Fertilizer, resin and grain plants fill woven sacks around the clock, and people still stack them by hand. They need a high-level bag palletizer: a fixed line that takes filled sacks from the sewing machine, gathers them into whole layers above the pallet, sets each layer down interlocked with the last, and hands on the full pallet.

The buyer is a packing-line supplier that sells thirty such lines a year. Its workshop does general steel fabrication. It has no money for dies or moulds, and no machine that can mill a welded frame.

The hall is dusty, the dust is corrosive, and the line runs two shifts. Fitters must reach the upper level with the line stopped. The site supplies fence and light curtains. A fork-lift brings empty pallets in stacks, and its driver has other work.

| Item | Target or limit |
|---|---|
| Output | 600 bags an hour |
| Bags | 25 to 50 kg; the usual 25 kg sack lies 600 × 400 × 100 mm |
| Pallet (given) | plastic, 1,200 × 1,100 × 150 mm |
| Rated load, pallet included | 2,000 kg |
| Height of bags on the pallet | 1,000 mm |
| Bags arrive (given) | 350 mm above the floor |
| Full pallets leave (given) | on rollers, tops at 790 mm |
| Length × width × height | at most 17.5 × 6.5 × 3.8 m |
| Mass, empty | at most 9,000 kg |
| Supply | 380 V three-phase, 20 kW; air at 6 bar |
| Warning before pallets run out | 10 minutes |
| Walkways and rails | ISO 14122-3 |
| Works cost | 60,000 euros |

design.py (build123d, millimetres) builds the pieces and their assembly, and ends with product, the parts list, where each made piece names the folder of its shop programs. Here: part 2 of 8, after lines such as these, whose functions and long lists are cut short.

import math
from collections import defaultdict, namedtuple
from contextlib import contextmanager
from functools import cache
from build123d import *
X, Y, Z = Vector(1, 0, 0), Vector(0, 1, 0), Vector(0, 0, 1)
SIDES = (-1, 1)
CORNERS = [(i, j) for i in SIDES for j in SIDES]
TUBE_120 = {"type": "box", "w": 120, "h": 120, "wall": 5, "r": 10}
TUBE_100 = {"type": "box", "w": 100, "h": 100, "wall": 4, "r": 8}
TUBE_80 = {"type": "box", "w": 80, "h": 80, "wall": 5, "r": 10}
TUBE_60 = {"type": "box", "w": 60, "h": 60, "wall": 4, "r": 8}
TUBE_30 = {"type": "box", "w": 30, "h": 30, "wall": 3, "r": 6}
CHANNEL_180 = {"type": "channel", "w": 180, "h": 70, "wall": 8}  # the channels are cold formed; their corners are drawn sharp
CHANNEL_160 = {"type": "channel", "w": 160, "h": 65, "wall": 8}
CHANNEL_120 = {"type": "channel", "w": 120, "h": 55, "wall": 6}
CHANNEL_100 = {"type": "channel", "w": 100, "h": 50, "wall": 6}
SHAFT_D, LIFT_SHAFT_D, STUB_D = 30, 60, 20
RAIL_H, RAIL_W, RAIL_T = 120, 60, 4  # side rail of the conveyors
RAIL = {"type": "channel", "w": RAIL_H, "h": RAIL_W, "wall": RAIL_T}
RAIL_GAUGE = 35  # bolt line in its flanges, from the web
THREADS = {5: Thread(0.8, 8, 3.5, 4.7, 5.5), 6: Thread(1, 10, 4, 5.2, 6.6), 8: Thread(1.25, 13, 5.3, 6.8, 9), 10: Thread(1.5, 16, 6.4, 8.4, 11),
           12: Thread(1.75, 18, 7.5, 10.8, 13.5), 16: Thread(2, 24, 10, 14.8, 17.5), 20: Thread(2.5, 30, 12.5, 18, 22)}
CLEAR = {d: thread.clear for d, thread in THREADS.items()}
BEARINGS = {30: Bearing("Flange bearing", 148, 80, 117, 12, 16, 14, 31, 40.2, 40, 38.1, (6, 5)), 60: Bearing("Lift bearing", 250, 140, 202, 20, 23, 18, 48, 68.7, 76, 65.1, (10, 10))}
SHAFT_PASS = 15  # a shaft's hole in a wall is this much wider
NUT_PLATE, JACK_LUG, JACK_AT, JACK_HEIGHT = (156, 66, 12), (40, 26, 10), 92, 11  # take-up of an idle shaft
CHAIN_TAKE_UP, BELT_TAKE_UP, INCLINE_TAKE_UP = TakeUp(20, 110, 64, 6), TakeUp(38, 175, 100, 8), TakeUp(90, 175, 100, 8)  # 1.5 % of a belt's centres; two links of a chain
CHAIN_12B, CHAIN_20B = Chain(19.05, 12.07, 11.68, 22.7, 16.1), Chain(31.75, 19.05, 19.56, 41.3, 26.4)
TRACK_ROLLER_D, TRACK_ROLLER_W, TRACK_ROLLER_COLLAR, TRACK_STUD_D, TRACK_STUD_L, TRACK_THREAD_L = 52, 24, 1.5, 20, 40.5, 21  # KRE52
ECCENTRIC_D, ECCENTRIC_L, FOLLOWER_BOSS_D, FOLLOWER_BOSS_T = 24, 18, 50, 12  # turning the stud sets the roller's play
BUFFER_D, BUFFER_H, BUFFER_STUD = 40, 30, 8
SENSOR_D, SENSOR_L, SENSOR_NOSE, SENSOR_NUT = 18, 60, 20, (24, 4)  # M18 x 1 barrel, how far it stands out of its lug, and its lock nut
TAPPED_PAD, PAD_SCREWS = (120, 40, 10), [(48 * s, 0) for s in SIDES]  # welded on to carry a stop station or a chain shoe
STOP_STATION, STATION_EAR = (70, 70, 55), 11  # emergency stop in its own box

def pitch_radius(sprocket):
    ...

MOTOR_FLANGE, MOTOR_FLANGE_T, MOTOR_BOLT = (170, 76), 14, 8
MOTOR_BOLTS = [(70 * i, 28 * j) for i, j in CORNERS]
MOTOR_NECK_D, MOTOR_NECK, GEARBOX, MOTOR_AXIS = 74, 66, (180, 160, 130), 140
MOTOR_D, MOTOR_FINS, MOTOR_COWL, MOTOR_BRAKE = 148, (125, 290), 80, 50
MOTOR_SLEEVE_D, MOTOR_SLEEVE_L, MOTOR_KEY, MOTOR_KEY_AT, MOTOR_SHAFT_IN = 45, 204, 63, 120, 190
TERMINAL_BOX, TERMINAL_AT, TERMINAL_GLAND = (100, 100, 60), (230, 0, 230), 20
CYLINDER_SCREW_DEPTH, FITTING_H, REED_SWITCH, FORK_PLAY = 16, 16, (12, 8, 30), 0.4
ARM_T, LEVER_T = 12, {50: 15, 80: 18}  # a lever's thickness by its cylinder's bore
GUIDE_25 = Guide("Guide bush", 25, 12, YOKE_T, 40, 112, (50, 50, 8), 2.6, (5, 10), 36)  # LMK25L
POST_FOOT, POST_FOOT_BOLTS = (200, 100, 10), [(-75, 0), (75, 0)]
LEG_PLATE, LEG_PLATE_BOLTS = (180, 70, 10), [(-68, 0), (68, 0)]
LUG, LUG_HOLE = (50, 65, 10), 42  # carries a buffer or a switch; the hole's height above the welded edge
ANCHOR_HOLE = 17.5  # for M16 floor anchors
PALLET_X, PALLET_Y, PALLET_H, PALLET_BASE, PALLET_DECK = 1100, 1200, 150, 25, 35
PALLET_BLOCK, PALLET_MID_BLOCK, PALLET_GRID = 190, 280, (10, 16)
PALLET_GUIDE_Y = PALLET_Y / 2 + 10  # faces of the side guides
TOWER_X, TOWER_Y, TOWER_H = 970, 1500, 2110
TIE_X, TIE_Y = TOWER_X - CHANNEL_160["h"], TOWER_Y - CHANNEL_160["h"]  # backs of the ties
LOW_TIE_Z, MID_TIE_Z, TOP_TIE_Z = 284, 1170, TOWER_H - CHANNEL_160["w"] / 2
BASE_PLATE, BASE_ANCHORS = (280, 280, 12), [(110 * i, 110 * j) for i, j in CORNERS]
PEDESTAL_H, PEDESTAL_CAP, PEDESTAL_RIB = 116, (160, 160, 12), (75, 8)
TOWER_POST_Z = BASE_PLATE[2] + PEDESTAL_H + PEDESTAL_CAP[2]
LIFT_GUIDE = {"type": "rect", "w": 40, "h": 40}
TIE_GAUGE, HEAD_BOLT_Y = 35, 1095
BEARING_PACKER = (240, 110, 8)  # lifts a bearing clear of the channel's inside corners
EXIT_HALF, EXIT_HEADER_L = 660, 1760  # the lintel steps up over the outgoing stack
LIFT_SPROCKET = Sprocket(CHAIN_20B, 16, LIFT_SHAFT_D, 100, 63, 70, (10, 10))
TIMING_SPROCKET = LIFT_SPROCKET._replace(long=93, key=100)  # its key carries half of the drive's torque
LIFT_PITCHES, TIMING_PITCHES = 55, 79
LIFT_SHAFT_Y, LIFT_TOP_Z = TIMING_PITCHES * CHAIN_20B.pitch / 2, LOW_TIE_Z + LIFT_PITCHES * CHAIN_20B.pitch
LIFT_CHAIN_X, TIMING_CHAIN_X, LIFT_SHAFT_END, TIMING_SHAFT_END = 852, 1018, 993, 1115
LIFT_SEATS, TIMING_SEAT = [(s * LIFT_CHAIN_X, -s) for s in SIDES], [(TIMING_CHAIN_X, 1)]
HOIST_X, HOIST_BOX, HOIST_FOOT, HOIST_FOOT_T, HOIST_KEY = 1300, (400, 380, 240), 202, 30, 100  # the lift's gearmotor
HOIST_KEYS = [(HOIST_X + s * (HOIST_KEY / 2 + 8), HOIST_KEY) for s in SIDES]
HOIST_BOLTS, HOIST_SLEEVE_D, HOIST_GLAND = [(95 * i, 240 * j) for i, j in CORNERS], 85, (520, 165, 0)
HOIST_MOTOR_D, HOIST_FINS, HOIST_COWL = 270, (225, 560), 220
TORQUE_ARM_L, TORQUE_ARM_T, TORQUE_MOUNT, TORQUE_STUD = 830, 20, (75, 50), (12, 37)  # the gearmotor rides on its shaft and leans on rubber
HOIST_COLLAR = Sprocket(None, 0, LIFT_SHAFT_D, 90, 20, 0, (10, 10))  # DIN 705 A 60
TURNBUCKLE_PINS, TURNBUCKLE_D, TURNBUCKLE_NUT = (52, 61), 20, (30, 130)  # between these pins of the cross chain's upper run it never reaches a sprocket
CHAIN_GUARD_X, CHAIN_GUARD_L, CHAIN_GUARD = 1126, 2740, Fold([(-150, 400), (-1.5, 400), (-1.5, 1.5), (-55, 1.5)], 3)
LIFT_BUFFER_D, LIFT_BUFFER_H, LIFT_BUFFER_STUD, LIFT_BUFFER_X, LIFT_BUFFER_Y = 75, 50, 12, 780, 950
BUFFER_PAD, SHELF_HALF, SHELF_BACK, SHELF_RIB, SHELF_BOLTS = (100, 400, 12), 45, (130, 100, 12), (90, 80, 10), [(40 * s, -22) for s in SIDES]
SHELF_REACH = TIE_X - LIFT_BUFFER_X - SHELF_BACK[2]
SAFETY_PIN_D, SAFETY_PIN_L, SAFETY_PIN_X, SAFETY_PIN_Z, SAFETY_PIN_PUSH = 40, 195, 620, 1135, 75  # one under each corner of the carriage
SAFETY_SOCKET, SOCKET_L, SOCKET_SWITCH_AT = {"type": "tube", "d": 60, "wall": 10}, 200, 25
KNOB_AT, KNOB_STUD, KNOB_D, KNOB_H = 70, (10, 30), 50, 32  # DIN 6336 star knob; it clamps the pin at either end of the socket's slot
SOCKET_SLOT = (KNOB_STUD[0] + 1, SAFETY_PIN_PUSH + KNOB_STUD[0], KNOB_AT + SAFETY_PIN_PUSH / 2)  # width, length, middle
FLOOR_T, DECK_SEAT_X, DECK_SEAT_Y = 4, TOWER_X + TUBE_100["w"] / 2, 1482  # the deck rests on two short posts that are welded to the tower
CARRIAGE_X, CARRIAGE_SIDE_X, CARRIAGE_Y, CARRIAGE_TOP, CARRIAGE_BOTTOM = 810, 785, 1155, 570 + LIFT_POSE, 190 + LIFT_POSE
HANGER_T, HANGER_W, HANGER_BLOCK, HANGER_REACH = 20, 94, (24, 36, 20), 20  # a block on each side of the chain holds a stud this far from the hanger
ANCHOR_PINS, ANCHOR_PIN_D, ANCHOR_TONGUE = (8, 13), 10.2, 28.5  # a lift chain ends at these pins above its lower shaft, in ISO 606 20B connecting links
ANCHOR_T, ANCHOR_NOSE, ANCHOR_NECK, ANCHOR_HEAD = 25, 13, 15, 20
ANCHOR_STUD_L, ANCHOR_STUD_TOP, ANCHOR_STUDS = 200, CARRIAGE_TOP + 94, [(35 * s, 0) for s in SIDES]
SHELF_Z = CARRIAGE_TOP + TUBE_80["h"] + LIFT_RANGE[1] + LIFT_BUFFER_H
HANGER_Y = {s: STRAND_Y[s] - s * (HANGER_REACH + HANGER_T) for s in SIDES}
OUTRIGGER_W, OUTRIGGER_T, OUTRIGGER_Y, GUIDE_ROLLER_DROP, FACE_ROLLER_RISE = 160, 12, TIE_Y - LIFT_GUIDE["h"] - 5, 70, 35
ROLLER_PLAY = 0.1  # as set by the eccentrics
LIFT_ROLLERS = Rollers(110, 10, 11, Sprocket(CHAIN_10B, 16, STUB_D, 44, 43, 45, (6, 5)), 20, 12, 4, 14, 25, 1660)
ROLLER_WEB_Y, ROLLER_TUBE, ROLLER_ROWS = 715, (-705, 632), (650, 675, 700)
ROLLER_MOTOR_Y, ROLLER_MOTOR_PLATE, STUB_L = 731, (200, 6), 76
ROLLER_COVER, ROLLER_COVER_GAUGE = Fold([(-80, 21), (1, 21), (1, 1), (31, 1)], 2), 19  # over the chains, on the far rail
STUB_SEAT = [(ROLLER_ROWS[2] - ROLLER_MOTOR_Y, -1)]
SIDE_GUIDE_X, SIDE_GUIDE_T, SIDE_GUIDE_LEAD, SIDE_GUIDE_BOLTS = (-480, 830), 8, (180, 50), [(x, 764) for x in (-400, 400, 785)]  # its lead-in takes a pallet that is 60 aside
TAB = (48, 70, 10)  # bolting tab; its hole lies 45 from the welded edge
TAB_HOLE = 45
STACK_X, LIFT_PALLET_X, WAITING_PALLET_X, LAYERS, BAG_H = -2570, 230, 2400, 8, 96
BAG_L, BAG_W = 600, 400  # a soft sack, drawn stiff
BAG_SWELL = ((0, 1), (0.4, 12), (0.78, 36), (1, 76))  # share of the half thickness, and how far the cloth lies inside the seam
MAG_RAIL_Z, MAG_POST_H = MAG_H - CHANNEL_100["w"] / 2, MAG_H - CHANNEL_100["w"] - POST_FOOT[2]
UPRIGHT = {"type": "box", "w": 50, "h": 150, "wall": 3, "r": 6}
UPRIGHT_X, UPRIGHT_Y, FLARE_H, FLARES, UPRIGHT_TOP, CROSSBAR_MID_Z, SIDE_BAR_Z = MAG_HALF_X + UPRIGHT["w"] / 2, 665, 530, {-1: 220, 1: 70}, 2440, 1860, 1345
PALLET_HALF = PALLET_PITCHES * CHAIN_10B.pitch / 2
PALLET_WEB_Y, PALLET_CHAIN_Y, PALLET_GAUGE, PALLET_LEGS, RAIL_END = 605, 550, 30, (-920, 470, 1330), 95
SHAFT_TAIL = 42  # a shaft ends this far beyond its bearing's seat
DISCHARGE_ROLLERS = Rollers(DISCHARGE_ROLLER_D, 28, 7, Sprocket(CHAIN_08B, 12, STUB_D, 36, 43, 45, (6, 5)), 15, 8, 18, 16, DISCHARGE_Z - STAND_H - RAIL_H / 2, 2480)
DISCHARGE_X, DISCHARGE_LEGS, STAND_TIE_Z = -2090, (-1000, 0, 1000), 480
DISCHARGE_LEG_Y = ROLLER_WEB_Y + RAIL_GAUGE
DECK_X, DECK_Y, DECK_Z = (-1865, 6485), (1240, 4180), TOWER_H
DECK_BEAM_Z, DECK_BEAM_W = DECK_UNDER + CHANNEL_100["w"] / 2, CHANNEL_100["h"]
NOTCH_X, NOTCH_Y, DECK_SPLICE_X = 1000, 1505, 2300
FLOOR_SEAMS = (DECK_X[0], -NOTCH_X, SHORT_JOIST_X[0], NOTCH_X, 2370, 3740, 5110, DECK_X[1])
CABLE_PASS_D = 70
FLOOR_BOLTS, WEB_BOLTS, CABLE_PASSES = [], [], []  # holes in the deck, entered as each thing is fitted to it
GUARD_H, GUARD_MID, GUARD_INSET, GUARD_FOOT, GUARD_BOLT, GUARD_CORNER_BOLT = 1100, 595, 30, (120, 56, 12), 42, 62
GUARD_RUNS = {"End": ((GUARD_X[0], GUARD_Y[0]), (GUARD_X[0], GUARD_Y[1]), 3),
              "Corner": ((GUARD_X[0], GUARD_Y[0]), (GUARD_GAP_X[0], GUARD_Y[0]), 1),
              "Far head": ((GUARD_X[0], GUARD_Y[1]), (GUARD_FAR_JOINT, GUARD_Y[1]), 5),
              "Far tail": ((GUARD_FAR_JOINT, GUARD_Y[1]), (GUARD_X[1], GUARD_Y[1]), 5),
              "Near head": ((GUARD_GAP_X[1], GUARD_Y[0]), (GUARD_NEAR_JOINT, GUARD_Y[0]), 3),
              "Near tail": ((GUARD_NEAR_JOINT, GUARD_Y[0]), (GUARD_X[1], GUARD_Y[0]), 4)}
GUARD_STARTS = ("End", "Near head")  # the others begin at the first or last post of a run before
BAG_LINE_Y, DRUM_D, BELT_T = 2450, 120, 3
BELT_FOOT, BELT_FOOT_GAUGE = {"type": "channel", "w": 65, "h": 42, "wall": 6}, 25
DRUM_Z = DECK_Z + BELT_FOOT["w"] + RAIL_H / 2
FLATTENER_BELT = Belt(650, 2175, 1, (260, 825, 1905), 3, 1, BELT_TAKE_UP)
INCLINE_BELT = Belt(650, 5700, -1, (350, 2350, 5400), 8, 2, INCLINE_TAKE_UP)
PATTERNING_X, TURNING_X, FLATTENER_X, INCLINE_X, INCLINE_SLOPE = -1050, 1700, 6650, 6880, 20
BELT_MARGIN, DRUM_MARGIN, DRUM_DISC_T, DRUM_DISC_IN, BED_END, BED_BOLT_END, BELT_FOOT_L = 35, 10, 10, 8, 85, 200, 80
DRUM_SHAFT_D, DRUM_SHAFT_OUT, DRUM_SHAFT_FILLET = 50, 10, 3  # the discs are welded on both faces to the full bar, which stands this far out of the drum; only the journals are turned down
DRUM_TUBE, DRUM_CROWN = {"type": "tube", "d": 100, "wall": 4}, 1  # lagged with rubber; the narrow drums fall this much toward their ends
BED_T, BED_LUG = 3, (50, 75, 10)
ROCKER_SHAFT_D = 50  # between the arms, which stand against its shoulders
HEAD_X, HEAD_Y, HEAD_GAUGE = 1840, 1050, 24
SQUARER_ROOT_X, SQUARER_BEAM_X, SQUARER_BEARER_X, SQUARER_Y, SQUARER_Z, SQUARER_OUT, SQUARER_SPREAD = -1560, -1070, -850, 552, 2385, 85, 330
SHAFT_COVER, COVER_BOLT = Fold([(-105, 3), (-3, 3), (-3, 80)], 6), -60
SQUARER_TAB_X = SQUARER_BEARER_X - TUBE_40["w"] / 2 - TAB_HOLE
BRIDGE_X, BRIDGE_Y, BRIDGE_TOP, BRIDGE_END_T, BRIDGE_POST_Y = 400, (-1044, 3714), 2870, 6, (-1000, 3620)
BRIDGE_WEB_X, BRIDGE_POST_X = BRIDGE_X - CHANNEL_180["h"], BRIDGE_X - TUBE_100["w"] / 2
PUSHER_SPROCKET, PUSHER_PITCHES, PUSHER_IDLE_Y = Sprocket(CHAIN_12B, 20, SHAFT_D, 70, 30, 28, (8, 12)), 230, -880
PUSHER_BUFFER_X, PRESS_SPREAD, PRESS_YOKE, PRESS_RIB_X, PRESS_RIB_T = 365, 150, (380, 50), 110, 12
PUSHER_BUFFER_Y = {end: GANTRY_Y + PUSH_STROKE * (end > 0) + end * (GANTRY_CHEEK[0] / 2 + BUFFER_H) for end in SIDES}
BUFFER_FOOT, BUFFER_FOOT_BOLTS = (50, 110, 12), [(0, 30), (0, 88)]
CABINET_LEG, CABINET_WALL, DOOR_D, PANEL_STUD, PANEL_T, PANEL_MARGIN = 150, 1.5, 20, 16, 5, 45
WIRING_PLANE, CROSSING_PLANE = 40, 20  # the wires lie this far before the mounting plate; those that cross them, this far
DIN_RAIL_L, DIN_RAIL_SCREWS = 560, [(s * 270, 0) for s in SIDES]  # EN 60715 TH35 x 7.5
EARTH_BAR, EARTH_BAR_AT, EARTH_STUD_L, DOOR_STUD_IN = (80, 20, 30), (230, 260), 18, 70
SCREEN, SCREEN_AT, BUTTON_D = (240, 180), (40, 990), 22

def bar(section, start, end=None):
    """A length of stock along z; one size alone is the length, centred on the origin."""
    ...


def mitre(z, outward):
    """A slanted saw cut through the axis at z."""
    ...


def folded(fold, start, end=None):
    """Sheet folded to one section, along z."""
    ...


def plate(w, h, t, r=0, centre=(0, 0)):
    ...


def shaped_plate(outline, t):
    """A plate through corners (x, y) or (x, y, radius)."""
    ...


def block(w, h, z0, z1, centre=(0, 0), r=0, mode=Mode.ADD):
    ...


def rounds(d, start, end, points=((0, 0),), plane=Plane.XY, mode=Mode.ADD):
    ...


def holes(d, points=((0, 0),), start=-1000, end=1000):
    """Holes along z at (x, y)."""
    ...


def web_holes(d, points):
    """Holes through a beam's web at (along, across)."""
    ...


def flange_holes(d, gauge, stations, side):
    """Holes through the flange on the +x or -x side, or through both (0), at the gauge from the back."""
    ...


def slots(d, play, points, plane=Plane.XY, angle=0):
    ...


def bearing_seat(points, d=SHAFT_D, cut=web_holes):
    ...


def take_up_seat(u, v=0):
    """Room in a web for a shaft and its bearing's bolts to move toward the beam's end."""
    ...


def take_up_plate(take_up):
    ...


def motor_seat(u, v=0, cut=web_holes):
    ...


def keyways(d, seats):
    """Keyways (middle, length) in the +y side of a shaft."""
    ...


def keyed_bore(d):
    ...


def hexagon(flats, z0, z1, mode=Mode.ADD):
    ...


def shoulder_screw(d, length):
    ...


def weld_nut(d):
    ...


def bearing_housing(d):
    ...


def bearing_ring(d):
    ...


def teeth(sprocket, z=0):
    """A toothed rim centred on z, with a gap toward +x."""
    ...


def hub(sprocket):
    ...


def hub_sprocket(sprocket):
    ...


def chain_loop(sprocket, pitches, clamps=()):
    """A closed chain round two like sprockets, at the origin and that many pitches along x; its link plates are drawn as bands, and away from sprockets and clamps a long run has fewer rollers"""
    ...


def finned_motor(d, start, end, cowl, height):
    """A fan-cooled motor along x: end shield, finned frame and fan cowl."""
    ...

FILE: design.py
def gearmotor_case(brake=0):
    long, wide, high = GEARBOX
    block(*MOTOR_FLANGE, 0, MOTOR_FLANGE_T, r=10)
    rounds(MOTOR_NECK_D, 0, MOTOR_NECK)
    block(long, wide, MOTOR_NECK, MOTOR_NECK + high, ((long - wide) / 2, 0), r=30)
    for z in (20, 55, 90):  # cooling grooves
        block(16, 80, MOTOR_NECK + z, MOTOR_NECK + z + 20, (-wide / 2, 0), mode=Mode.SUBTRACT)
    rounds(110, MOTOR_NECK + high, MOTOR_SLEEVE_L)
    finned_motor(MOTOR_D, *MOTOR_FINS, MOTOR_COWL + brake, MOTOR_AXIS)
    block(*TERMINAL_BOX[:2], TERMINAL_AT[2] - TERMINAL_BOX[2] / 2, TERMINAL_AT[2] + TERMINAL_BOX[2] / 2, TERMINAL_AT[:2], r=10)
    rounds(24, TERMINAL_AT[0], TERMINAL_AT[0] + TERMINAL_BOX[0] / 2 + TERMINAL_GLAND, [TERMINAL_AT[1:]], Plane.YZ)
    output_room(MOTOR_SLEEVE_D, MOTOR_AXIS)
    holes(MOTOR_BOLT, MOTOR_BOLTS, end=MOTOR_FLANGE_T)


def output_wheel(sleeve, z):
    """The gear wheel on a gearmotor's output; its teeth aren't drawn."""
    rounds(2.5 * sleeve, z - 15, z + 15)


def output_room(sleeve, z):
    holes(sleeve + 0.2)
    holes(2.5 * sleeve + 4, start=z - 15.05, end=z + 15.05)


def hollow_output():
    rounds(MOTOR_SLEEVE_D, 2, MOTOR_SLEEVE_L)
    output_wheel(MOTOR_SLEEVE_D, MOTOR_AXIS)
    keyed_bore(SHAFT_D)


def cylinder_barrel(c):
    block(c.side - 4, c.side - 4, 0, c.body, r=c.side / 4)
    for z in (0, c.body - c.cap):
        block(c.side, c.side, z, z + c.cap, r=6)
        rounds(14, 0, c.side / 2 + FITTING_H, [(z + c.cap / 2, 0)], Plane.ZX)  # push-in fitting with flow control
    rounds(c.collar, c.body, c.body + 25)
    holes(c.bore, start=c.cap, end=c.body - c.cap)
    holes(c.rod + 0.2, start=c.cap)


def piston_rod(c):
    rounds(c.bore - 0.2, c.cap, c.body - c.cap - c.stroke)
    rounds(c.rod, c.cap, c.body + c.neck)


def cylinder_screws(c):
    return [(i * c.screws / 2, j * c.screws / 2) for i, j in CORNERS]


def reed_switches(c, strokes):
    w, h, length = REED_SWITCH
    for stroke in strokes:
        block(w, h, piston_z(c, stroke) - length / 2, piston_z(c, stroke) + length / 2, (0, c.side / 2))


def fixed_barrel(c, strokes):
    cylinder_barrel(c)
    reed_switches(c, strokes)
    holes(c.screw, cylinder_screws(c), end=CYLINDER_SCREW_DEPTH)


def swinging_barrel(c):
    """Its rear clevis takes a pin along y."""
    f = c.rear
    cylinder_barrel(c)
    reed_switches(c, (0, c.stroke))
    block(c.side, c.side, f.throat - f.reach, 0, r=6)
    block(2 * f.pin, f.wide, -f.reach, 0)
    rounds(2 * f.pin, -f.wide / 2, f.wide / 2, [(-f.reach, 0)], Plane.ZX)
    block(c.side, f.gap + FORK_PLAY, -2 * f.reach, f.throat - f.reach, mode=Mode.SUBTRACT)
    web_holes(f.pin, [(-f.reach, 0)])


def rod_eye(c):
    """The pin of the rod clevis, which is screwed on against a thin nut."""
    return c.body + c.neck + c.thread / 2 + c.front.reach


def forked_rod(c):
    f, eye = c.front, rod_eye(c)
    piston_rod(c)
    hexagon(THREADS[c.thread].flats, c.body + c.neck, eye - f.reach)
    block(f.wide, f.wide, eye - f.reach, eye + 1.2 * f.pin)
    block(f.wide, f.gap + FORK_PLAY, eye - f.throat, eye + f.wide, mode=Mode.SUBTRACT)
    web_holes(f.pin, [(eye, 0)])


def threaded_rod(c):
    piston_rod(c)
    rounds(c.thread, c.body, c.body + c.neck + c.threaded)


def guide_rod(g, length):
    rounds(g.rod, -length, 0)
    rounds(g.stud, 0, g.threaded)
    hexagon(g.stud / 2 + 4, -length, g.stud - length, Mode.SUBTRACT)  # for the key that tightens it


def guide_bush(g):
    plate(*g.flange, r=8)
    rounds(g.d, 0, g.long)
    holes(g.rod + 0.1)
    holes(CLEAR[g.screw[0]], bush_screws(g, [0]))
    holes(1.7 * g.screw[0] + 1, bush_screws(g, [0]), start=g.grip)


def lintel(start, end, flanges):
    bar(CHANNEL_160, start, end)
    bearing_seat([(s * LIFT_SHAFT_Y, 0) for s in SIDES], LIFT_SHAFT_D)
    flange_holes(CLEAR[10], TIE_GAUGE, [s * HEAD_BOLT_Y for s in SIDES], flanges)
    flange_holes(CLEAR[10], TIE_GAUGE, [s * LIFT_SHAFT_Y + u for s in SIDES for u, v in POST_FOOT_BOLTS], flanges)
    web_holes(CLEAR[12], [(s * LIFT_BUFFER_Y + u, SHELF_Z + SHELF_BACK[1] / 2 + v - TOP_TIE_Z) for s in SIDES for u, v in SHELF_BOLTS])


def roller_stations(r):
    return [(k - (r.count - 1) / 2) * r.pitches * r.sprocket.chain.pitch for k in range(r.count)]


def roller_shell(r, rows):
    """Tube, bearing ends and welded sprockets."""
    rounds(r.d, *ROLLER_TUBE)
    rounds(r.sprocket.hub, ROLLER_TUBE[1], ROLLER_WEB_Y - 5)
    for z in ROLLER_ROWS[:rows]:
        teeth(r.sprocket, z)
    holes(r.axle + 0.2)
    holes(min(r.d, 89) - 6, start=ROLLER_TUBE[0] + 25, end=ROLLER_TUBE[1] - 25)


def roller_axle(r):
    rounds(r.axle, -ROLLER_WEB_Y, ROLLER_WEB_Y)
    holes(r.screw, start=ROLLER_WEB_Y - 2 * r.screw)
    holes(r.screw, end=2 * r.screw - ROLLER_WEB_Y)


def roller_rail(r):
    bar(RAIL, r.length)
    web_holes(CLEAR[r.screw], [(x, r.rail_drop) for x in roller_stations(r)])
    flange_holes(CLEAR[10], ROLLER_COVER_GAUGE, cover_stations(r), 1)


def cover_stations(r):
    return [k * (r.length / 2 - 100) for k in (-1, 0, 1)]


def roller_cover(r):
    folded(ROLLER_COVER, r.length)
    web_holes(CLEAR[10], [(x, ROLLER_COVER_GAUGE) for x in cover_stations(r)])


def roller_motor_plate(r):
    top = r.drop * r.sprocket.chain.pitch - r.rail_drop - RAIL_H / 2
    w, t = ROLLER_MOTOR_PLATE
    shaped_plate([(-w / 2, -55, 10), (w / 2, -55, 10), (w / 2, top), (-w / 2, top)], t)
    motor_seat(0, cut=holes)


def solid_output(sprocket):
    rounds(MOTOR_SLEEVE_D, 2, MOTOR_SLEEVE_L)
    output_wheel(MOTOR_SLEEVE_D, MOTOR_AXIS)
    rounds(STUB_D, -STUB_L, 2)
    keyways(STUB_D, sprocket_keys(sprocket, STUB_SEAT))


def stand_leg(height, slope=0):
    """A leg between two plates, under a rail at that height."""
    top = height - LEG_PLATE[2] - LEG_PLATE[2] / math.cos(math.radians(slope))
    bar(TUBE_60, 0, top + (20 if slope else 0))
    if slope:
        mitre(top, Z.rotate(Axis.Y, slope))


def flare_angle(s):
    return math.degrees(math.atan2(FLARES[s], FLARE_H))


def flared_upright(s):
    length, level = math.hypot(FLARES[s], FLARE_H), Z.rotate(Axis.Y, -s * flare_angle(s))
    bar(UPRIGHT, -20, length + 20)
    mitre(0, -level)
    mitre(length, level)


def lever_radius(c, swing):
    return c.stroke / 2 / math.sin(math.radians(swing / 2))


def cylinder_pivot(c, swing):
    """Where a cylinder is pinned that pushes along +x on a lever which swings about +y."""
    return Vector(-c.stroke / 2 - rod_eye(c) - c.rear.reach, lever_radius(c, swing) * math.cos(math.radians(swing / 2)))


def lever(c, swing, bore):
    """Its waist clears the root of the rod clevis."""
    r, boss, eye, waist = lever_radius(c, swing), bore / 2 + 13, c.front.pin + 2, c.front.pin - 3
    right = [(boss, -boss, boss - 6), (boss, 10), (waist, r - 40), (waist, r - 26), (eye, r - 10), (eye, r + eye, eye - 3)]
    shaped_plate(right + [(-x, *rest) for x, *rest in right[::-1]], LEVER_T[c.bore])
    holes(bore + 0.3)
    holes(c.front.pin, [(0, r)])


def piston_z(c, stroke):
    return (c.body - c.stroke) / 2 + stroke


def bush_screws(g, stations):
    return [(x + i * g.screws / 2, j * g.screws / 2) for x in stations for i, j in CORNERS]


def bush_seats(g, spread, cut=web_holes):
    cut(g.rod + 5, [(s * spread, 0) for s in SIDES])
    cut(g.screw[0], bush_screws(g, (-spread, spread)))


def ram_seat(c, g, spread):
    web_holes(CLEAR[c.screw], cylinder_screws(c))
    bush_seats(g, spread)


def idle_shaft(seat, keys):
    rounds(SHAFT_D, -seat - SHAFT_TAIL, seat + SHAFT_TAIL)
    if keys:
        keyways(SHAFT_D, keys)


def rocker_shaft(seat, arms):
    idle_shaft(seat, [])
    rounds(ROCKER_SHAFT_D, ARM_T / 2 - arms, arms - ARM_T / 2)


def motor_key(seat):
    return [(seat + MOTOR_KEY_AT, MOTOR_KEY)]


def driven_shaft(seat, keys):
    rounds(SHAFT_D, -seat - SHAFT_TAIL, seat + MOTOR_SHAFT_IN)
    keyways(SHAFT_D, keys + motor_key(seat))


def pallet_rail(side):
    bar(CHANNEL_100, 2 * (PALLET_HALF + RAIL_END))
    take_up_seat(-side * PALLET_HALF)
    flange_holes(CLEAR[10], PALLET_GAUGE, [-side * x + u for x in PALLET_LEGS for u, v in LEG_PLATE_BOLTS], -1)


def edge_beam(face, line, start, end):
    """A beam of the deck's rim that opens toward face, with the holes of what is bolted to it."""
    along = Z.cross(face)
    middle = Vector(line, (start + end) / 2) if face.X else Vector((start + end) / 2, line)
    local = lambda x, y: ((Vector(x, y) - middle).dot(along), (Vector(x, y) - middle).dot(face))
    inside = lambda u, v: abs(u) < (end - start) / 2 and -20 < v < DECK_BEAM_W
    bar(CHANNEL_100, end - start)
    flange_holes(CLEAR[10], GUARD_INSET, [local(*p)[0] for p in FLOOR_BOLTS if inside(*local(*p))], 1)
    for x, y, d in WEB_BOLTS:
        if inside(*local(x, y)):
            web_holes(CLEAR[d], [(local(x, y)[0], 0)])


def seated_joist(start, seat):
    """A joist from y = start to the far rim, bolted on a plate at y = seat; it lies either way up."""
    length = DECK_Y[1] - DECK_BEAM_W - start
    bar(CHANNEL_100, length)
    flange_holes(CLEAR[10], DECK_SEAT_X - NOTCH_X, [seat - start - length / 2 + u for u, v in POST_FOOT_BOLTS], 0)


def floor_corner(k):
    return FLOOR_SEAMS[k], NOTCH_Y if abs(FLOOR_SEAMS[k] + FLOOR_SEAMS[k + 1]) < 2 * NOTCH_X else DECK_Y[0]


def floor_panel(k):
    x0, y0 = floor_corner(k)
    w, h = FLOOR_SEAMS[k + 1] - x0, DECK_Y[1] - y0
    plate(w, h, FLOOR_T, centre=(w / 2, h / 2))
    for d, points in ((CLEAR[10], FLOOR_BOLTS), (CABLE_PASS_D, CABLE_PASSES)):
        if here := [(x - x0, y - y0) for x, y in points if 0 < x - x0 < w]:
            holes(d, here)


def guard_length(run):
    return math.dist(*GUARD_RUNS[run][:2])


def handrail(run):
    bar(TUBE_30, TUBE_30["w"] / 2 * (-1 if run in GUARD_STARTS else 1), guard_length(run) + TUBE_30["w"] / 2)


def knee_rail(run):
    bar(TUBE_30, TUBE_30["w"] / 2, guard_length(run) / GUARD_RUNS[run][2] - TUBE_30["w"] / 2)


def web_y(b):
    return b.width / 2 + BELT_MARGIN


def bed_bolts(b):
    return [BED_BOLT_END + k * (b.span - 2 * BED_BOLT_END) / b.bays for k in range(b.bays + 1)]


def belt_rail(b, side, feet=((0, 0),), posts=()):
    along = lambda x: side * (b.span / 2 - x)
    bar(RAIL, *sorted((along(-RAIL_END), along(b.span - RAIL_END))))
    if side == b.side or b is FLATTENER_BELT:  # the upper flattener belt has its motor on the other rail
        motor_seat(along(0))
    if side != b.side or b is FLATTENER_BELT:
        bearing_seat([(along(0), 0)])
    web_holes(CLEAR[10], [(along(x), 0) for x in bed_bolts(b)])
    flange_holes(CLEAR[10], RAIL_GAUGE, [along(x + u) for x in b.feet for u, v in feet], -1)
    if posts:
        flange_holes(CLEAR[10], RAIL_GAUGE, [along(x + u) for x in posts for u, v in POST_FOOT_BOLTS], 1)


def slider_bed(b, width):
    plate((b.span - 2 * BED_END) / b.sheets - 1, width, BED_T, r=3)


def drum_shaft_body(piece, b):
    """The full bar between a drum shaft's journals."""
    half = b.width / 2 + DRUM_MARGIN + DRUM_SHAFT_OUT
    rounds(DRUM_SHAFT_D, -half, half)
    fillet([piece.edges().filter_by(GeomType.CIRCLE).sort_by_distance((SHAFT_D / 2, 0, s * half))[0] for s in SIDES], DRUM_SHAFT_FILLET)


def lagging(b, crown):
    half, inner, outer = b.width / 2 + DRUM_MARGIN, DRUM_TUBE["d"] / 2 + 0.05, DRUM_D / 2
    face = [(outer - crown, half), (outer, half / 3), (outer, -half / 3), (outer - crown, -half)] if crown else [(outer, half), (outer, -half)]
    with BuildSketch(Plane.XZ) as section:
        Polygon((inner, -half), *face[::-1], (inner, half), align=None)
    revolve(section.sketch, Axis.Z)


def endless_belt(b):
    with BuildSketch() as loop:
        with Locations((b.span / 2, 0)):
            SlotCenterToCenter(b.span, DRUM_D + 2 * BELT_T)
            SlotCenterToCenter(b.span, DRUM_D, mode=Mode.SUBTRACT)
    extrude(loop.sketch, b.width / 2, both=True)


def incline_seat(k):
    """Where a pair of legs meets the underside of the incline."""
    return (Pos(INCLINE_X, 0, DRUM_Z) * Rot(0, INCLINE_SLOPE, 0) * Pos(INCLINE_BELT.feet[k], 0, -RAIL_H / 2)).position


def rocker_seats(points):
    """Bearing seats whose shaft goes in from below."""
    slots(SHAFT_D + 10, 100, [(u, v - 50) for u, v in points], angle=90)
    holes(12, [(u + s * BEARINGS[SHAFT_D].bolts / 2, v) for u, v in points for s in SIDES])


def head_beam(half):
    bar(CHANNEL_180, 2 * half)
    for s in SIDES:
        mitre(s * half, (0, 1, s))


def head_side_beam():
    head_beam(HEAD_X)
    flange_holes(CLEAR[10], HEAD_GAUGE, [s * (SQUARER_ROOT_X + COVER_BOLT) for s in SIDES], 1)
    flange_holes(CLEAR[10], HEAD_GAUGE, [s * SQUARER_TAB_X for s in SIDES], 1)


def bridge_beam(side):
    bar(CHANNEL_180, *sorted(side * y for y in BRIDGE_Y))
    take_up_seat(side * PUSHER_IDLE_Y)
    flange_holes(CLEAR[10], PUSHER_BUFFER_X - BRIDGE_WEB_X, [side * (y + end * v) for end, y in PUSHER_BUFFER_Y.items() for u, v in BUFFER_FOOT_BOLTS], 1)


def enclosure(c):
    block(c.w, c.d, CABINET_LEG, c.h, (0, c.d / 2), r=4)
    block(40, 40, 0, CABINET_LEG, [(i * (c.w / 2 - 20), c.d / 2 + j * (c.d / 2 - 20)) for i, j in CORNERS], r=4)
    block(40, c.d + 80, 0, 5, [(s * (c.w / 2 - 20), c.d / 2) for s in SIDES], r=4)
    holes(CLEAR[10], [(i * (c.w / 2 - 20), c.d / 2 + j * (c.d / 2 + 22)) for i, j in CORNERS])  # for floor anchors
    block(c.w - 2 * CABINET_WALL, c.d - 2 * CABINET_WALL, CABINET_LEG + CABINET_WALL, c.h - CABINET_WALL, (0, c.d / 2), mode=Mode.SUBTRACT)
    rounds(8, c.w / 2 - EARTH_STUD_L, c.w / 2 - CABINET_WALL, [(panel_y(c) - CROSSING_PLANE, EARTH_BAR_AT[1])], Plane.YZ)  # earth stud
    block(c.w - 50, 10, CABINET_LEG + 25, c.h - 25, mode=Mode.SUBTRACT)
    block(c.w - 100, 50, 0, CABINET_LEG + 5, (0, panel_y(c) - WIRING_PLANE), r=10, mode=Mode.SUBTRACT)  # cable entry with brush strip
    studs = [(x, z + panel_z(c)) for x, z in panel_screws(c)]
    rounds(20, CABINET_WALL - c.d, PANEL_STUD - c.d, studs, Plane.XZ)
    rounds(8, CABINET_WALL + 2 - c.d, PANEL_STUD - c.d, studs, Plane.XZ, Mode.SUBTRACT)


def door(c, buttons=()):
    block(c.w - 6, DOOR_D, CABINET_LEG + 3, c.h - 3, (0, -DOOR_D / 2))
    block(c.w - 10, DOOR_D, CABINET_LEG + 5, c.h - 5, (0, 2 - DOOR_D / 2), mode=Mode.SUBTRACT)
    rounds(8, DOOR_D - EARTH_STUD_L, DOOR_D - 2, [(DOOR_STUD_IN - c.w / 2, EARTH_BAR_AT[1])], Plane.XZ)  # earth stud
    for z in (CABINET_LEG + 100, c.h - 160):  # hinges
        rounds(12, z, z + 60, [(3 - c.w / 2, -DOOR_D)])
    block(28, 10, panel_z(c) - 55, panel_z(c) + 55, (c.w / 2 - 45, -DOOR_D - 4), r=3)  # lock
    if buttons:
        rounds(BUTTON_D, 0, DOOR_D, buttons, Plane.XZ, Mode.SUBTRACT)


def panel_y(c):
    return c.d - PANEL_STUD - PANEL_T


def panel_z(c):
    return (c.h + CABINET_LEG) / 2


def panel_screws(c):
    return [(i * (c.w / 2 - PANEL_MARGIN - 15), j * ((c.h - CABINET_LEG) / 2 - PANEL_MARGIN - 15)) for i, j in CORNERS]


def stud_threads(c):
    return [{"male": False, "d": 8, "pitch": THREADS[8].pitch, "from": [x, c.d - PANEL_STUD, z + panel_z(c)], "to": [x, c.d - CABINET_WALL - 2, z + panel_z(c)]} for x, z in panel_screws(c)]


def ear_screws(size):
    return [(s * (size[0] / 2 - 8), s * (size[1] / 2 + 8)) for s in SIDES]


def mounting_plate(c, rails, units):
    plate(c.w - 2 * PANEL_MARGIN, c.h - CABINET_LEG - 2 * PANEL_MARGIN, PANEL_T, r=5)
    holes(CLEAR[8], panel_screws(c))
    holes(5, [(x, z - panel_z(c)) for z in rails for x, y in DIN_RAIL_SCREWS] + [(x + u, z + v - panel_z(c)) for size, (x, z) in units for u, v in ear_screws(size)])


def rail_module(size, poles):
    """A housing that clips on a DIN rail, with its terminal screws."""
    w, h, d = size
    block(w, h, 3.5, d - 8)
    block(w, h / 2, 3.5, d)
    block(w, 35.1, 6.45, 7.5, mode=Mode.SUBTRACT)
    block(w, 34, 0, 7.5, mode=Mode.SUBTRACT)
    holes(5, [((k + 0.5) * w / poles - w / 2, s * 0.38 * h) for k in range(poles) for s in SIDES], start=d - 11)


def eared_case(size, ear=4, hole=CLEAR[5]):
    w, h, d = size
    block(w, h + 32, 0, ear, r=3)
    block(w, h, 0, d, r=3)
    holes(hole, ear_screws(size))


def inverter(size):
    w, h, d = size
    eared_case(size)
    block(4, h, 6, 30, [(k * w / 7, 0) for k in range(-2, 3)], mode=Mode.SUBTRACT)  # heat sink
    block(56, 44, d, d + 3, (0, h / 4), r=3)  # keypad
    rounds(16, d, d + 8, [(0, -10)])


def push_button(head, high):
    rounds(head, high / 2, high)
    rounds(BUTTON_D + 7, 0, high / 2)
    rounds(BUTTON_D, -45, 0)


# ---------------------------------------------------------------- Pieces


def make_post_foot():
    with BuildPart() as piece:
        plate(*POST_FOOT, r=5)
        holes(CLEAR[10], POST_FOOT_BOLTS)
    return piece.part


def make_leg_plate():
    with BuildPart() as piece:
        plate(*LEG_PLATE, r=5)
        holes(CLEAR[10], LEG_PLATE_BOLTS)
    return piece.part


def make_nut_plate():  # slips over the shaft behind a bearing's wall
    with BuildPart() as piece:
        plate(*NUT_PLATE, r=8, centre=(0, NUT_PLATE[1] / 2 - 30))
        slots(SHAFT_D + 10, 60, [(0, -30)], angle=90)
        holes(12, [(s * BEARINGS[SHAFT_D].bolts / 2, 0) for s in SIDES])
    return piece.part


def make_jack_lug():
    with BuildPart() as piece:
        plate(*JACK_LUG, centre=(0, JACK_LUG[1] / 2 - JACK_HEIGHT))
        holes(8)
    return piece.part


def make_chain_take_up_plate():
    with BuildPart() as piece:
        take_up_plate(CHAIN_TAKE_UP)
    return piece.part


def make_follower_boss():
    with BuildPart() as piece:
        rounds(FOLLOWER_BOSS_D, 0, FOLLOWER_BOSS_T)
        holes(ECCENTRIC_D + 1)
    return piece.part


def make_weld_nut_m10():
    with BuildPart() as piece:
        weld_nut(10)
    return piece.part


def make_weld_nut_m12():
    with BuildPart() as piece:
        weld_nut(12)
    return piece.part


def make_buffer_lug():
    with BuildPart() as piece:
        plate(*LUG, centre=(0, LUG[1] / 2 - LUG_HOLE))
        holes(BUFFER_STUD)
    return piece.part


def make_sensor_lug():
    with BuildPart() as piece:
        plate(*LUG, centre=(0, LUG[1] / 2 - LUG_HOLE))
        holes(SENSOR_D)
    return piece.part


def make_buffer():  # its stud is cut to length
    with BuildPart() as piece:
        rounds(BUFFER_D, 0, BUFFER_H)
        rounds(BUFFER_STUD, -LUG[2], 0)
    return piece.part


def make_proximity_switch():
    with BuildPart() as piece:
        rounds(SENSOR_D, SENSOR_NOSE - SENSOR_L, SENSOR_NOSE)
    return piece.part


def make_photocell():
    with BuildPart() as piece:
        rounds(SENSOR_D, SENSOR_NOSE - SENSOR_L, SENSOR_NOSE)
    return piece.part


def make_sensor_nut():
    with BuildPart() as piece:
        hexagon(SENSOR_NUT[0], 0, SENSOR_NUT[1])
        holes(SENSOR_D)
    return piece.part


def make_tapped_pad():
    with BuildPart() as piece:
        plate(*TAPPED_PAD, r=4)
        holes(6, PAD_SCREWS)
    return piece.part


def make_stop_station():
    with BuildPart() as piece:
        plate(*STOP_STATION, r=6)
        plate(*TAPPED_PAD[:2], STATION_EAR, r=4)
        holes(CLEAR[6], PAD_SCREWS)
        rounds(BUTTON_D + 7, STOP_STATION[2], STOP_STATION[2] + 15)
        rounds(40, STOP_STATION[2] + 15, STOP_STATION[2] + 30)
    return piece.part


def make_flange_bearing_housing():
    with BuildPart() as piece:
        bearing_housing(SHAFT_D)
    return piece.part


def make_flange_bearing_inner_ring():
    with BuildPart() as piece:
        bearing_ring(SHAFT_D)
    return piece.part

def make_lift_bearing_housing():
    with BuildPart() as piece:
        bearing_housing(LIFT_SHAFT_D)
    return piece.part


def make_lift_bearing_inner_ring():
    with BuildPart() as piece:
        bearing_ring(LIFT_SHAFT_D)
    return piece.part


def make_cam_follower_stud():
    with BuildPart() as piece:
        rounds(TRACK_STUD_D, -TRACK_STUD_L, 0)
        rounds(ECCENTRIC_D - 0.05, -ECCENTRIC_L, 0)  # drawn without its 1 mm throw
        rounds(TRACK_STUD_D + 10, 0, TRACK_ROLLER_COLLAR + TRACK_ROLLER_W + 0.3)  # its head is the side thrust pad
        hexagon(10, TRACK_ROLLER_W - 6, TRACK_ROLLER_W + 6, Mode.SUBTRACT)
    return piece.part


def make_cam_follower():
    with BuildPart() as piece:
        rounds(TRACK_ROLLER_D, TRACK_ROLLER_COLLAR, TRACK_ROLLER_COLLAR + TRACK_ROLLER_W)
        chamfer(piece.edges().filter_by(GeomType.CIRCLE), 1)
        holes(TRACK_STUD_D + 10.2)
    return piece.part


def make_guide_bush():
    with BuildPart() as piece:
        guide_bush(GUIDE_25)
    return piece.part


def make_shoulder_screw_12x60():
    with BuildPart() as piece:
        shoulder_screw(12, 60)
    return piece.part


def make_shoulder_screw_16x32():
    with BuildPart() as piece:
        shoulder_screw(16, 32)
    return piece.part


def make_shoulder_screw_16x90():
    with BuildPart() as piece:
        shoulder_screw(16, 90)
    return piece.part


def make_shoulder_screw_20x40():
    with BuildPart() as piece:
        shoulder_screw(20, 40)
    return piece.part


def make_base_plate():
    with BuildPart() as piece:
        plate(*BASE_PLATE, r=5)
        holes(ANCHOR_HOLE, BASE_ANCHORS)
    return piece.part


def make_pedestal():
    with BuildPart() as piece:
        bar(TUBE_120, 0, PEDESTAL_H)
    return piece.part


def make_pedestal_rib():
    with BuildPart() as piece:
        shaped_plate([(0, 0), (PEDESTAL_RIB[0], 0), (PEDESTAL_RIB[0], 12), (15, PEDESTAL_H), (0, PEDESTAL_H)], PEDESTAL_RIB[1])
    return piece.part


def make_pedestal_cap():
    with BuildPart() as piece:
        plate(*PEDESTAL_CAP, r=5)
    return piece.part


def make_tower_post():
    with BuildPart() as piece:
        bar(TUBE_120, 0, TOWER_H - CHANNEL_160["w"] - TOWER_POST_Z)
    return piece.part


def make_tower_face_tie():
    with BuildPart() as piece:
        bar(CHANNEL_160, 2 * (TOWER_X - TUBE_120["w"]))
    return piece.part


def make_tower_back_tie():
    with BuildPart() as piece:
        bar(CHANNEL_160, 2 * (TOWER_Y - TUBE_120["w"]))
    return piece.part


def make_tower_sill():
    with BuildPart() as piece:
        bar(CHANNEL_160, 2 * (TOWER_Y - TUBE_120["w"]))
        bearing_seat([(s * LIFT_SHAFT_Y, 0) for s in SIDES], LIFT_SHAFT_D)
    return piece.part


def make_tower_lintel():
    with BuildPart() as piece:
        lintel(-TIE_Y, TIE_Y, 1)
    return piece.part


def make_exit_lintel():  # drilled through both flanges, it serves either side
    with BuildPart() as piece:
        lintel(EXIT_HALF, TIE_Y, 0)
    return piece.part


def make_exit_header():
    with BuildPart() as piece:
        bar(TUBE_100, EXIT_HEADER_L)
    return piece.part


def make_bearing_packer():
    with BuildPart() as piece:
        plate(*BEARING_PACKER, r=5)
        bearing_seat([(0, 0)], LIFT_SHAFT_D, holes)
    return piece.part


def make_tower_top_tie():
    with BuildPart() as piece:
        bar(CHANNEL_160, 2 * TOWER_X)
    return piece.part


def make_lift_guide():
    with BuildPart() as piece:
        bar(LIFT_GUIDE, 0, TOWER_H - LOW_TIE_Z + CHANNEL_160["w"] / 2)
    return piece.part


def make_buffer_pad():
    with BuildPart() as piece:
        plate(*BUFFER_PAD, r=5)
        holes(LIFT_BUFFER_STUD)
        holes(ANCHOR_HOLE, [(0, s * (BUFFER_PAD[1] / 2 - 40)) for s in SIDES])
    return piece.part


def make_buffer_shelf():
    with BuildPart() as piece:
        shaped_plate([(-SHELF_HALF, -SHELF_HALF, 10), (SHELF_HALF, -SHELF_HALF, 10), (SHELF_HALF, SHELF_REACH), (-SHELF_HALF, SHELF_REACH)], BUFFER_PAD[2])
        holes(LIFT_BUFFER_STUD)
    return piece.part


def make_shelf_back():  # unbolts to let the carriage out
    with BuildPart() as piece:
        plate(*SHELF_BACK, r=5)
        holes(CLEAR[12], SHELF_BOLTS)
    return piece.part


def make_shelf_rib():
    with BuildPart() as piece:
        w, h, t = SHELF_RIB
        shaped_plate([(0, 0), (w, 0), (w, 12), (12, h), (0, h)], t)
    return piece.part


def make_lift_buffer():  # its stud is cut to length
    with BuildPart() as piece:
        rounds(LIFT_BUFFER_D, 0, LIFT_BUFFER_H)
        rounds(LIFT_BUFFER_STUD, -BUFFER_PAD[2], 0)
    return piece.part


def make_safety_socket():
    with BuildPart() as piece:
        width, length, middle = SOCKET_SLOT
        bar(SAFETY_SOCKET, 0, SOCKET_L)
        with BuildSketch(Plane.ZX), Locations((middle, 0)):
            SlotOverall(length, width)
        extrude(amount=SAFETY_SOCKET["d"], mode=Mode.SUBTRACT)
        rounds(SENSOR_D, -SAFETY_SOCKET["d"], 0, [(SOCKET_SWITCH_AT, 0)], Plane.ZX, Mode.SUBTRACT)
    return piece.part


def make_safety_pin():  # pushed out under the raised, empty carriage for maintenance; its switch then bars the drive
    with BuildPart() as piece:
        rounds(SAFETY_PIN_D - 0.4, SOCKET_L - SAFETY_PIN_L, SOCKET_L)
        chamfer(piece.edges().filter_by(GeomType.CIRCLE), 2)
        web_holes(KNOB_STUD[0], [(KNOB_AT, 0)])
    return piece.part


def make_star_knob():
    with BuildPart() as piece:
        with BuildSketch(Plane.XY.offset(KNOB_H / 2)):
            Circle(KNOB_D / 2)
            with PolarLocations(KNOB_D / 2 + 3, 7):
                Circle(8, mode=Mode.SUBTRACT)
        extrude(amount=KNOB_H / 2)
        rounds(22, 0, KNOB_H / 2)
        rounds(KNOB_STUD[0], -KNOB_STUD[1], 0)
    return piece.part


def make_lift_top_shaft():
    with BuildPart() as piece:
        rounds(LIFT_SHAFT_D, -LIFT_SHAFT_END, LIFT_SHAFT_END)
        keyways(LIFT_SHAFT_D, sprocket_keys(LIFT_SPROCKET, LIFT_SEATS))
    return piece.part


def make_lift_timed_shaft():
    with BuildPart() as piece:
        rounds(LIFT_SHAFT_D, -LIFT_SHAFT_END, TIMING_SHAFT_END)
        keyways(LIFT_SHAFT_D, sprocket_keys(LIFT_SPROCKET, LIFT_SEATS) + sprocket_keys(TIMING_SPROCKET, TIMING_SEAT))
    return piece.part


def make_lift_drive_shaft():
    with BuildPart() as piece:
        rounds(LIFT_SHAFT_D, -LIFT_SHAFT_END, HOIST_X + HOIST_BOX[2] / 2 + HOIST_COLLAR.long + 5)
        keyways(LIFT_SHAFT_D, [*sprocket_keys(LIFT_SPROCKET, LIFT_SEATS), *sprocket_keys(TIMING_SPROCKET, TIMING_SEAT), *HOIST_KEYS])
    return piece.part


def make_lift_sprocket():
    with BuildPart() as piece:
        hub_sprocket(LIFT_SPROCKET)
    return piece.part


def make_cross_sprocket():
    with BuildPart() as piece:
        hub_sprocket(TIMING_SPROCKET)
    return piece.part


def make_lift_chain():  # each end is pinned to an anchor by a connecting link
    with BuildPart() as piece:
        chain, strand = CHAIN_20B, -pitch_radius(LIFT_SPROCKET)
        low, high = (k * chain.pitch for k in ANCHOR_PINS)
        ends, middle = [(low, strand), (high, strand)], ((low + high) / 2, strand)
        chain_loop(LIFT_SPROCKET, LIFT_PITCHES, [low, high])
        rounds(chain.roller, -chain.wide / 2, chain.wide / 2, ends)
        block(high - low - chain.high, 2 * chain.high, -chain.wide, chain.wide, middle, mode=Mode.SUBTRACT)
        block(high - low + chain.pitch, 2 * chain.high, -ANCHOR_TONGUE / 2 - 0.3, ANCHOR_TONGUE / 2 + 0.3, middle, mode=Mode.SUBTRACT)
        rounds(ANCHOR_PIN_D - 0.04, -chain.wide / 2, chain.wide / 2, ends)
    return piece.part


def make_cross_chain():  # closed by a turnbuckle that takes up more than two links
    with BuildPart() as piece:
        chain, strand = CHAIN_20B, pitch_radius(LIFT_SPROCKET)
        start, end = (k * chain.pitch for k in TURNBUCKLE_PINS)
        chain_loop(LIFT_SPROCKET, TIMING_PITCHES, [start, end])
        block(end - start, 2 * chain.high, -chain.wide, chain.wide, ((start + end) / 2, strand), mode=Mode.SUBTRACT)
        block(chain.pitch, chain.high, -chain.wide / 2, chain.wide / 2, [(start, strand), (end, strand)])
        rounds(TURNBUCKLE_D, start, end, [(strand, 0)], Plane.YZ)
        with BuildSketch(Plane.YZ.offset((start + end) / 2)), Locations((strand, 0)):
            RegularPolygon(TURNBUCKLE_NUT[0] / 2, 6, major_radius=False)
        extrude(amount=TURNBUCKLE_NUT[1] / 2, both=True)
    return piece.part


def make_lift_gearmotor():
    with BuildPart() as piece:
        long, high, wide = HOIST_BOX
        block(long, high, -wide / 2, wide / 2, (0, high / 2 - HOIST_FOOT + 10), r=60)
        block(long + 140, HOIST_FOOT_T, -wide / 2, wide / 2, (0, HOIST_FOOT_T / 2 - HOIST_FOOT))
        finned_motor(HOIST_MOTOR_D, *HOIST_FINS, HOIST_COWL, 0)
        block(160, 90, -80, 80, (HOIST_GLAND[0] - 80 - TERMINAL_GLAND, HOIST_GLAND[1] - 10), r=10)
        rounds(32, HOIST_GLAND[0] - TERMINAL_GLAND, HOIST_GLAND[0], [HOIST_GLAND[1:]], Plane.YZ)
        output_room(HOIST_SLEEVE_D, 0)
        rounds(CLEAR[20], -HOIST_FOOT, HOIST_FOOT_T - HOIST_FOOT, HOIST_BOLTS, Plane.ZX, Mode.SUBTRACT)
    return piece.part


def make_lift_gearmotor_output():
    with BuildPart() as piece:
        rounds(HOIST_SLEEVE_D, -HOIST_BOX[2] / 2, HOIST_BOX[2] / 2)
        output_wheel(HOIST_SLEEVE_D, 0)
        keyed_bore(LIFT_SHAFT_D)
    return piece.part


def make_chain_guard():
    with BuildPart() as piece:
        folded(CHAIN_GUARD, CHAIN_GUARD_L)
        web_holes(CLEAR[10], [(s * (CHAIN_GUARD_L / 2 - 30), -30) for s in SIDES])
        flange_holes(LIFT_SHAFT_D + SHAFT_PASS, LOW_TIE_Z, [-LIFT_SHAFT_Y], 0)
    return piece.part


def make_torque_arm():
    with BuildPart() as piece:
        half, foot, tip = HOIST_BOX[2] / 2, HOIST_BOLTS[-1][1] + 30, TORQUE_MOUNT[0] / 2
        right = [(half, -foot, 10), (half, foot), (tip, TORQUE_ARM_L + tip, 10)]
        shaped_plate(right + [(-x, *rest) for x, *rest in right[::-1]], TORQUE_ARM_T)
        holes(CLEAR[20], HOIST_BOLTS)
        holes(CLEAR[TORQUE_STUD[0]], [(0, TORQUE_ARM_L)])
    return piece.part


def make_torque_mount():  # its lower stud is cut to length
    with BuildPart() as piece:
        rounds(TORQUE_MOUNT[0], 0, TORQUE_MOUNT[1])
        rounds(TORQUE_STUD[0], -BUFFER_PAD[2], TORQUE_MOUNT[1] + TORQUE_STUD[1])
    return piece.part


def make_hoist_collar():
    with BuildPart() as piece:
        hub(HOIST_COLLAR)
    return piece.part


def make_carriage_side():
    with BuildPart() as piece:
        bar(CHANNEL_120, 2 * CARRIAGE_SIDE_X)
    return piece.part


def make_carriage_end():
    with BuildPart() as piece:
        bar(CHANNEL_120, 2 * CARRIAGE_Y)
    return piece.part


def make_carriage_low_side():
    with BuildPart() as piece:
        bar(CHANNEL_100, 2 * CARRIAGE_SIDE_X)
    return piece.part


def make_carriage_low_end():
    with BuildPart() as piece:
        bar(CHANNEL_100, 2 * CARRIAGE_Y)
    return piece.part


def make_carriage_strut():
    with BuildPart() as piece:
        bar(CHANNEL_100, 0, CARRIAGE_TOP - CHANNEL_120["w"] - CARRIAGE_BOTTOM - CHANNEL_100["w"])
    return piece.part


def make_carriage_bearer():
    with BuildPart() as piece:
        bar(TUBE_80, HANGER_Y[-1], HANGER_Y[1])
    return piece.part


def make_chain_hanger():
    with BuildPart() as piece:
        inner, outer, half = CARRIAGE_X - TUBE_80["w"] - LIFT_CHAIN_X, CARRIAGE_X - LIFT_CHAIN_X, HANGER_W / 2
        shaped_plate([(inner, 0), (outer + 5, 0), (outer + 5, -16), (half, -16), (half, HANGER_BLOCK[2] + 14), (outer, TUBE_80["h"]), (inner, TUBE_80["h"])], HANGER_T)
    return piece.part


def make_hanger_block():
    with BuildPart() as piece:
        plate(*HANGER_BLOCK, centre=(0, HANGER_BLOCK[1] / 2 - HANGER_REACH))
        holes(12)
    return piece.part


def make_chain_anchor():  # the upper one levels its corner of the carriage, the lower one tightens the chain
    with BuildPart() as piece:
        tongue, half = ANCHOR_TONGUE / 2, HANGER_W / 2
        right = [(half, -ANCHOR_NECK - ANCHOR_HEAD, 3), (half, -ANCHOR_NECK), (tongue, -ANCHOR_NECK, 2), (tongue, ANCHOR_NOSE, 2)]
        shaped_plate(right + [(-x, *rest) for x, *rest in right[::-1]], ANCHOR_T)
        flange_holes(ANCHOR_PIN_D, 0, [ANCHOR_T / 2], 0)
        web_holes(CLEAR[12], [(ANCHOR_T / 2, x) for x, y in ANCHOR_STUDS])
    return piece.part


def make_anchor_stud():  # class 8.8
    with BuildPart() as piece:
        rounds(12, -ANCHOR_STUD_L, 0)
    return piece.part


def make_outrigger():
    with BuildPart() as piece:
        plate(OUTRIGGER_W, OUTRIGGER_Y - CARRIAGE_Y, OUTRIGGER_T)
    return piece.part


def make_guide_roller_plate():
    with BuildPart() as piece:
        plate(OUTRIGGER_W, GUIDE_ROLLER_DROP + 35, OUTRIGGER_T, centre=(0, (GUIDE_ROLLER_DROP - 35) / 2))
        holes(ECCENTRIC_D, [(s * ((LIFT_GUIDE["w"] + TRACK_ROLLER_D) / 2 + ROLLER_PLAY), 0) for s in SIDES])
    return piece.part


def make_face_roller_lug():
    with BuildPart() as piece:
        plate(FOLLOWER_BOSS_D, FACE_ROLLER_RISE + 30, OUTRIGGER_T, centre=(0, (30 - FACE_ROLLER_RISE) / 2))
        holes(ECCENTRIC_D)
    return piece.part


def make_bolting_tab():
    with BuildPart() as piece:
        plate(*TAB, centre=(0, TAB[1] / 2 - TAB_HOLE))
        holes(CLEAR[10])
    return piece.part


def make_lift_rail():
    with BuildPart() as piece:
        roller_rail(LIFT_ROLLERS)
    return piece.part


def make_lift_side_guide():
    with BuildPart() as piece:
        (start, end), (long, wide), back = SIDE_GUIDE_X, SIDE_GUIDE_LEAD, SIDE_GUIDE_BOLTS[0][1] + BELT_FOOT_GAUGE
        shaped_plate([(start, PALLET_GUIDE_Y, 10), (end - long, PALLET_GUIDE_Y, 100), (end, PALLET_GUIDE_Y + wide, 10), (end, back, 10), (start, back, 10)], SIDE_GUIDE_T)
        for (a, y), (b, _) in zip(SIDE_GUIDE_BOLTS, SIDE_GUIDE_BOLTS[1:]):
            block(b - a - BELT_FOOT_L, 150, 0, SIDE_GUIDE_T, ((a + b) / 2, y), r=30, mode=Mode.SUBTRACT)
        holes(CLEAR[10], SIDE_GUIDE_BOLTS)
    return piece.part


def make_lift_chain_cover():
    with BuildPart() as piece:
        roller_cover(LIFT_ROLLERS)
    return piece.part


def make_lift_motor_plate():
    with BuildPart() as piece:
        roller_motor_plate(LIFT_ROLLERS)
    return piece.part


def make_lift_roller():
    with BuildPart() as piece:
        roller_shell(LIFT_ROLLERS, 2)
    return piece.part


def make_lift_driven_roller():
    with BuildPart() as piece:
        roller_shell(LIFT_ROLLERS, 3)
    return piece.part


def make_lift_roller_axle():
    with BuildPart() as piece:
        roller_axle(LIFT_ROLLERS)
    return piece.part


def make_lift_link_chain():
    with BuildPart() as piece:
        chain_loop(LIFT_ROLLERS.sprocket, LIFT_ROLLERS.pitches)
    return piece.part


def make_lift_motor_chain():
    with BuildPart() as piece:
        chain_loop(LIFT_ROLLERS.sprocket, LIFT_ROLLERS.drop)
    return piece.part


def make_lift_motor_sprocket():
    with BuildPart() as piece:
        hub_sprocket(LIFT_ROLLERS.sprocket)
    return piece.part


def make_lift_roller_gearmotor():
    with BuildPart() as piece:
        gearmotor_case()
    return piece.part


def make_lift_roller_gearmotor_output():
    with BuildPart() as piece:
        solid_output(LIFT_ROLLERS.sprocket)
    return piece.part


def make_pallet():
    with BuildPart() as piece:
        block(PALLET_X, PALLET_Y, 0, PALLET_H, r=25)
        gap_x, gap_y = ((side - PALLET_MID_BLOCK) / 2 - PALLET_BLOCK for side in (PALLET_X, PALLET_Y))
        block(gap_x, PALLET_Y, PALLET_BASE, PALLET_H - PALLET_DECK, [(s * (PALLET_MID_BLOCK + gap_x) / 2, 0) for s in SIDES], mode=Mode.SUBTRACT)
        block(PALLET_X, gap_y, PALLET_BASE, PALLET_H - PALLET_DECK, [(0, s * (PALLET_MID_BLOCK + gap_y) / 2) for s in SIDES], mode=Mode.SUBTRACT)
        step_x, step_y = (PALLET_X - 60) / PALLET_GRID[0], (PALLET_Y - 60) / PALLET_GRID[1]
        bottom = PALLET_H - PALLET_DECK + 5
        block(step_x - 16, PALLET_Y - 78, bottom, PALLET_H, [((k - (PALLET_GRID[0] - 1) / 2) * step_x, 0) for k in range(PALLET_GRID[0])], mode=Mode.SUBTRACT)
        block(PALLET_X - 60, 18, bottom, PALLET_H - 1, [(0, (k - PALLET_GRID[1] / 2) * step_y) for k in range(1, PALLET_GRID[1])])
    return piece.part


def make_discharge_tie():
    with BuildPart() as piece:
        bar(TUBE_60, 2 * DISCHARGE_LEG_Y - TUBE_60["h"])
    return piece.part


def make_discharge_rail():
    with BuildPart() as piece:
        roller_rail(DISCHARGE_ROLLERS)
        flange_holes(CLEAR[10], RAIL_GAUGE, [x + u for x in DISCHARGE_LEGS for u, v in LEG_PLATE_BOLTS], -1)
    return piece.part


def make_discharge_chain_cover():
    with BuildPart() as piece:
        roller_cover(DISCHARGE_ROLLERS)
    return piece.part


def make_discharge_motor_plate():
    with BuildPart() as piece:
        roller_motor_plate(DISCHARGE_ROLLERS)
    return piece.part


def make_discharge_roller():
    with BuildPart() as piece:
        roller_shell(DISCHARGE_ROLLERS, 2)
    return piece.part


def make_discharge_driven_roller():
    with BuildPart() as piece:
        roller_shell(DISCHARGE_ROLLERS, 3)
    return piece.part


def make_discharge_roller_axle():
    with BuildPart() as piece:
        roller_axle(DISCHARGE_ROLLERS)
    return piece.part


def make_discharge_link_chain():
    with BuildPart() as piece:
        chain_loop(DISCHARGE_ROLLERS.sprocket, DISCHARGE_ROLLERS.pitches)
    return piece.part


def make_discharge_motor_chain():
    with BuildPart() as piece:
        chain_loop(DISCHARGE_ROLLERS.sprocket, DISCHARGE_ROLLERS.drop)
    return piece.part


def make_discharge_motor_sprocket():
    with BuildPart() as piece:
        hub_sprocket(DISCHARGE_ROLLERS.sprocket)
    return piece.part


def make_discharge_roller_gearmotor():
    with BuildPart() as piece:
        gearmotor_case(MOTOR_BRAKE)
    return piece.part


def make_discharge_roller_gearmotor_output():
    with BuildPart() as piece:
        solid_output(DISCHARGE_ROLLERS.sprocket)
    return piece.part


def make_bag():
    with BuildPart() as piece:
        for s in SIDES:
            for share, inset in BAG_SWELL:
                with BuildSketch(Plane.XY.offset(BAG_H / 2 * (1 + s * share))):
                    RectangleRounded(BAG_L - 2 * inset, BAG_W - 2 * inset, 15 + 0.6 * inset)
            loft()
    return piece.part


def make_magazine_post():
    with BuildPart() as piece:
        bar(TUBE_100, 0, MAG_POST_H)
    return piece.part
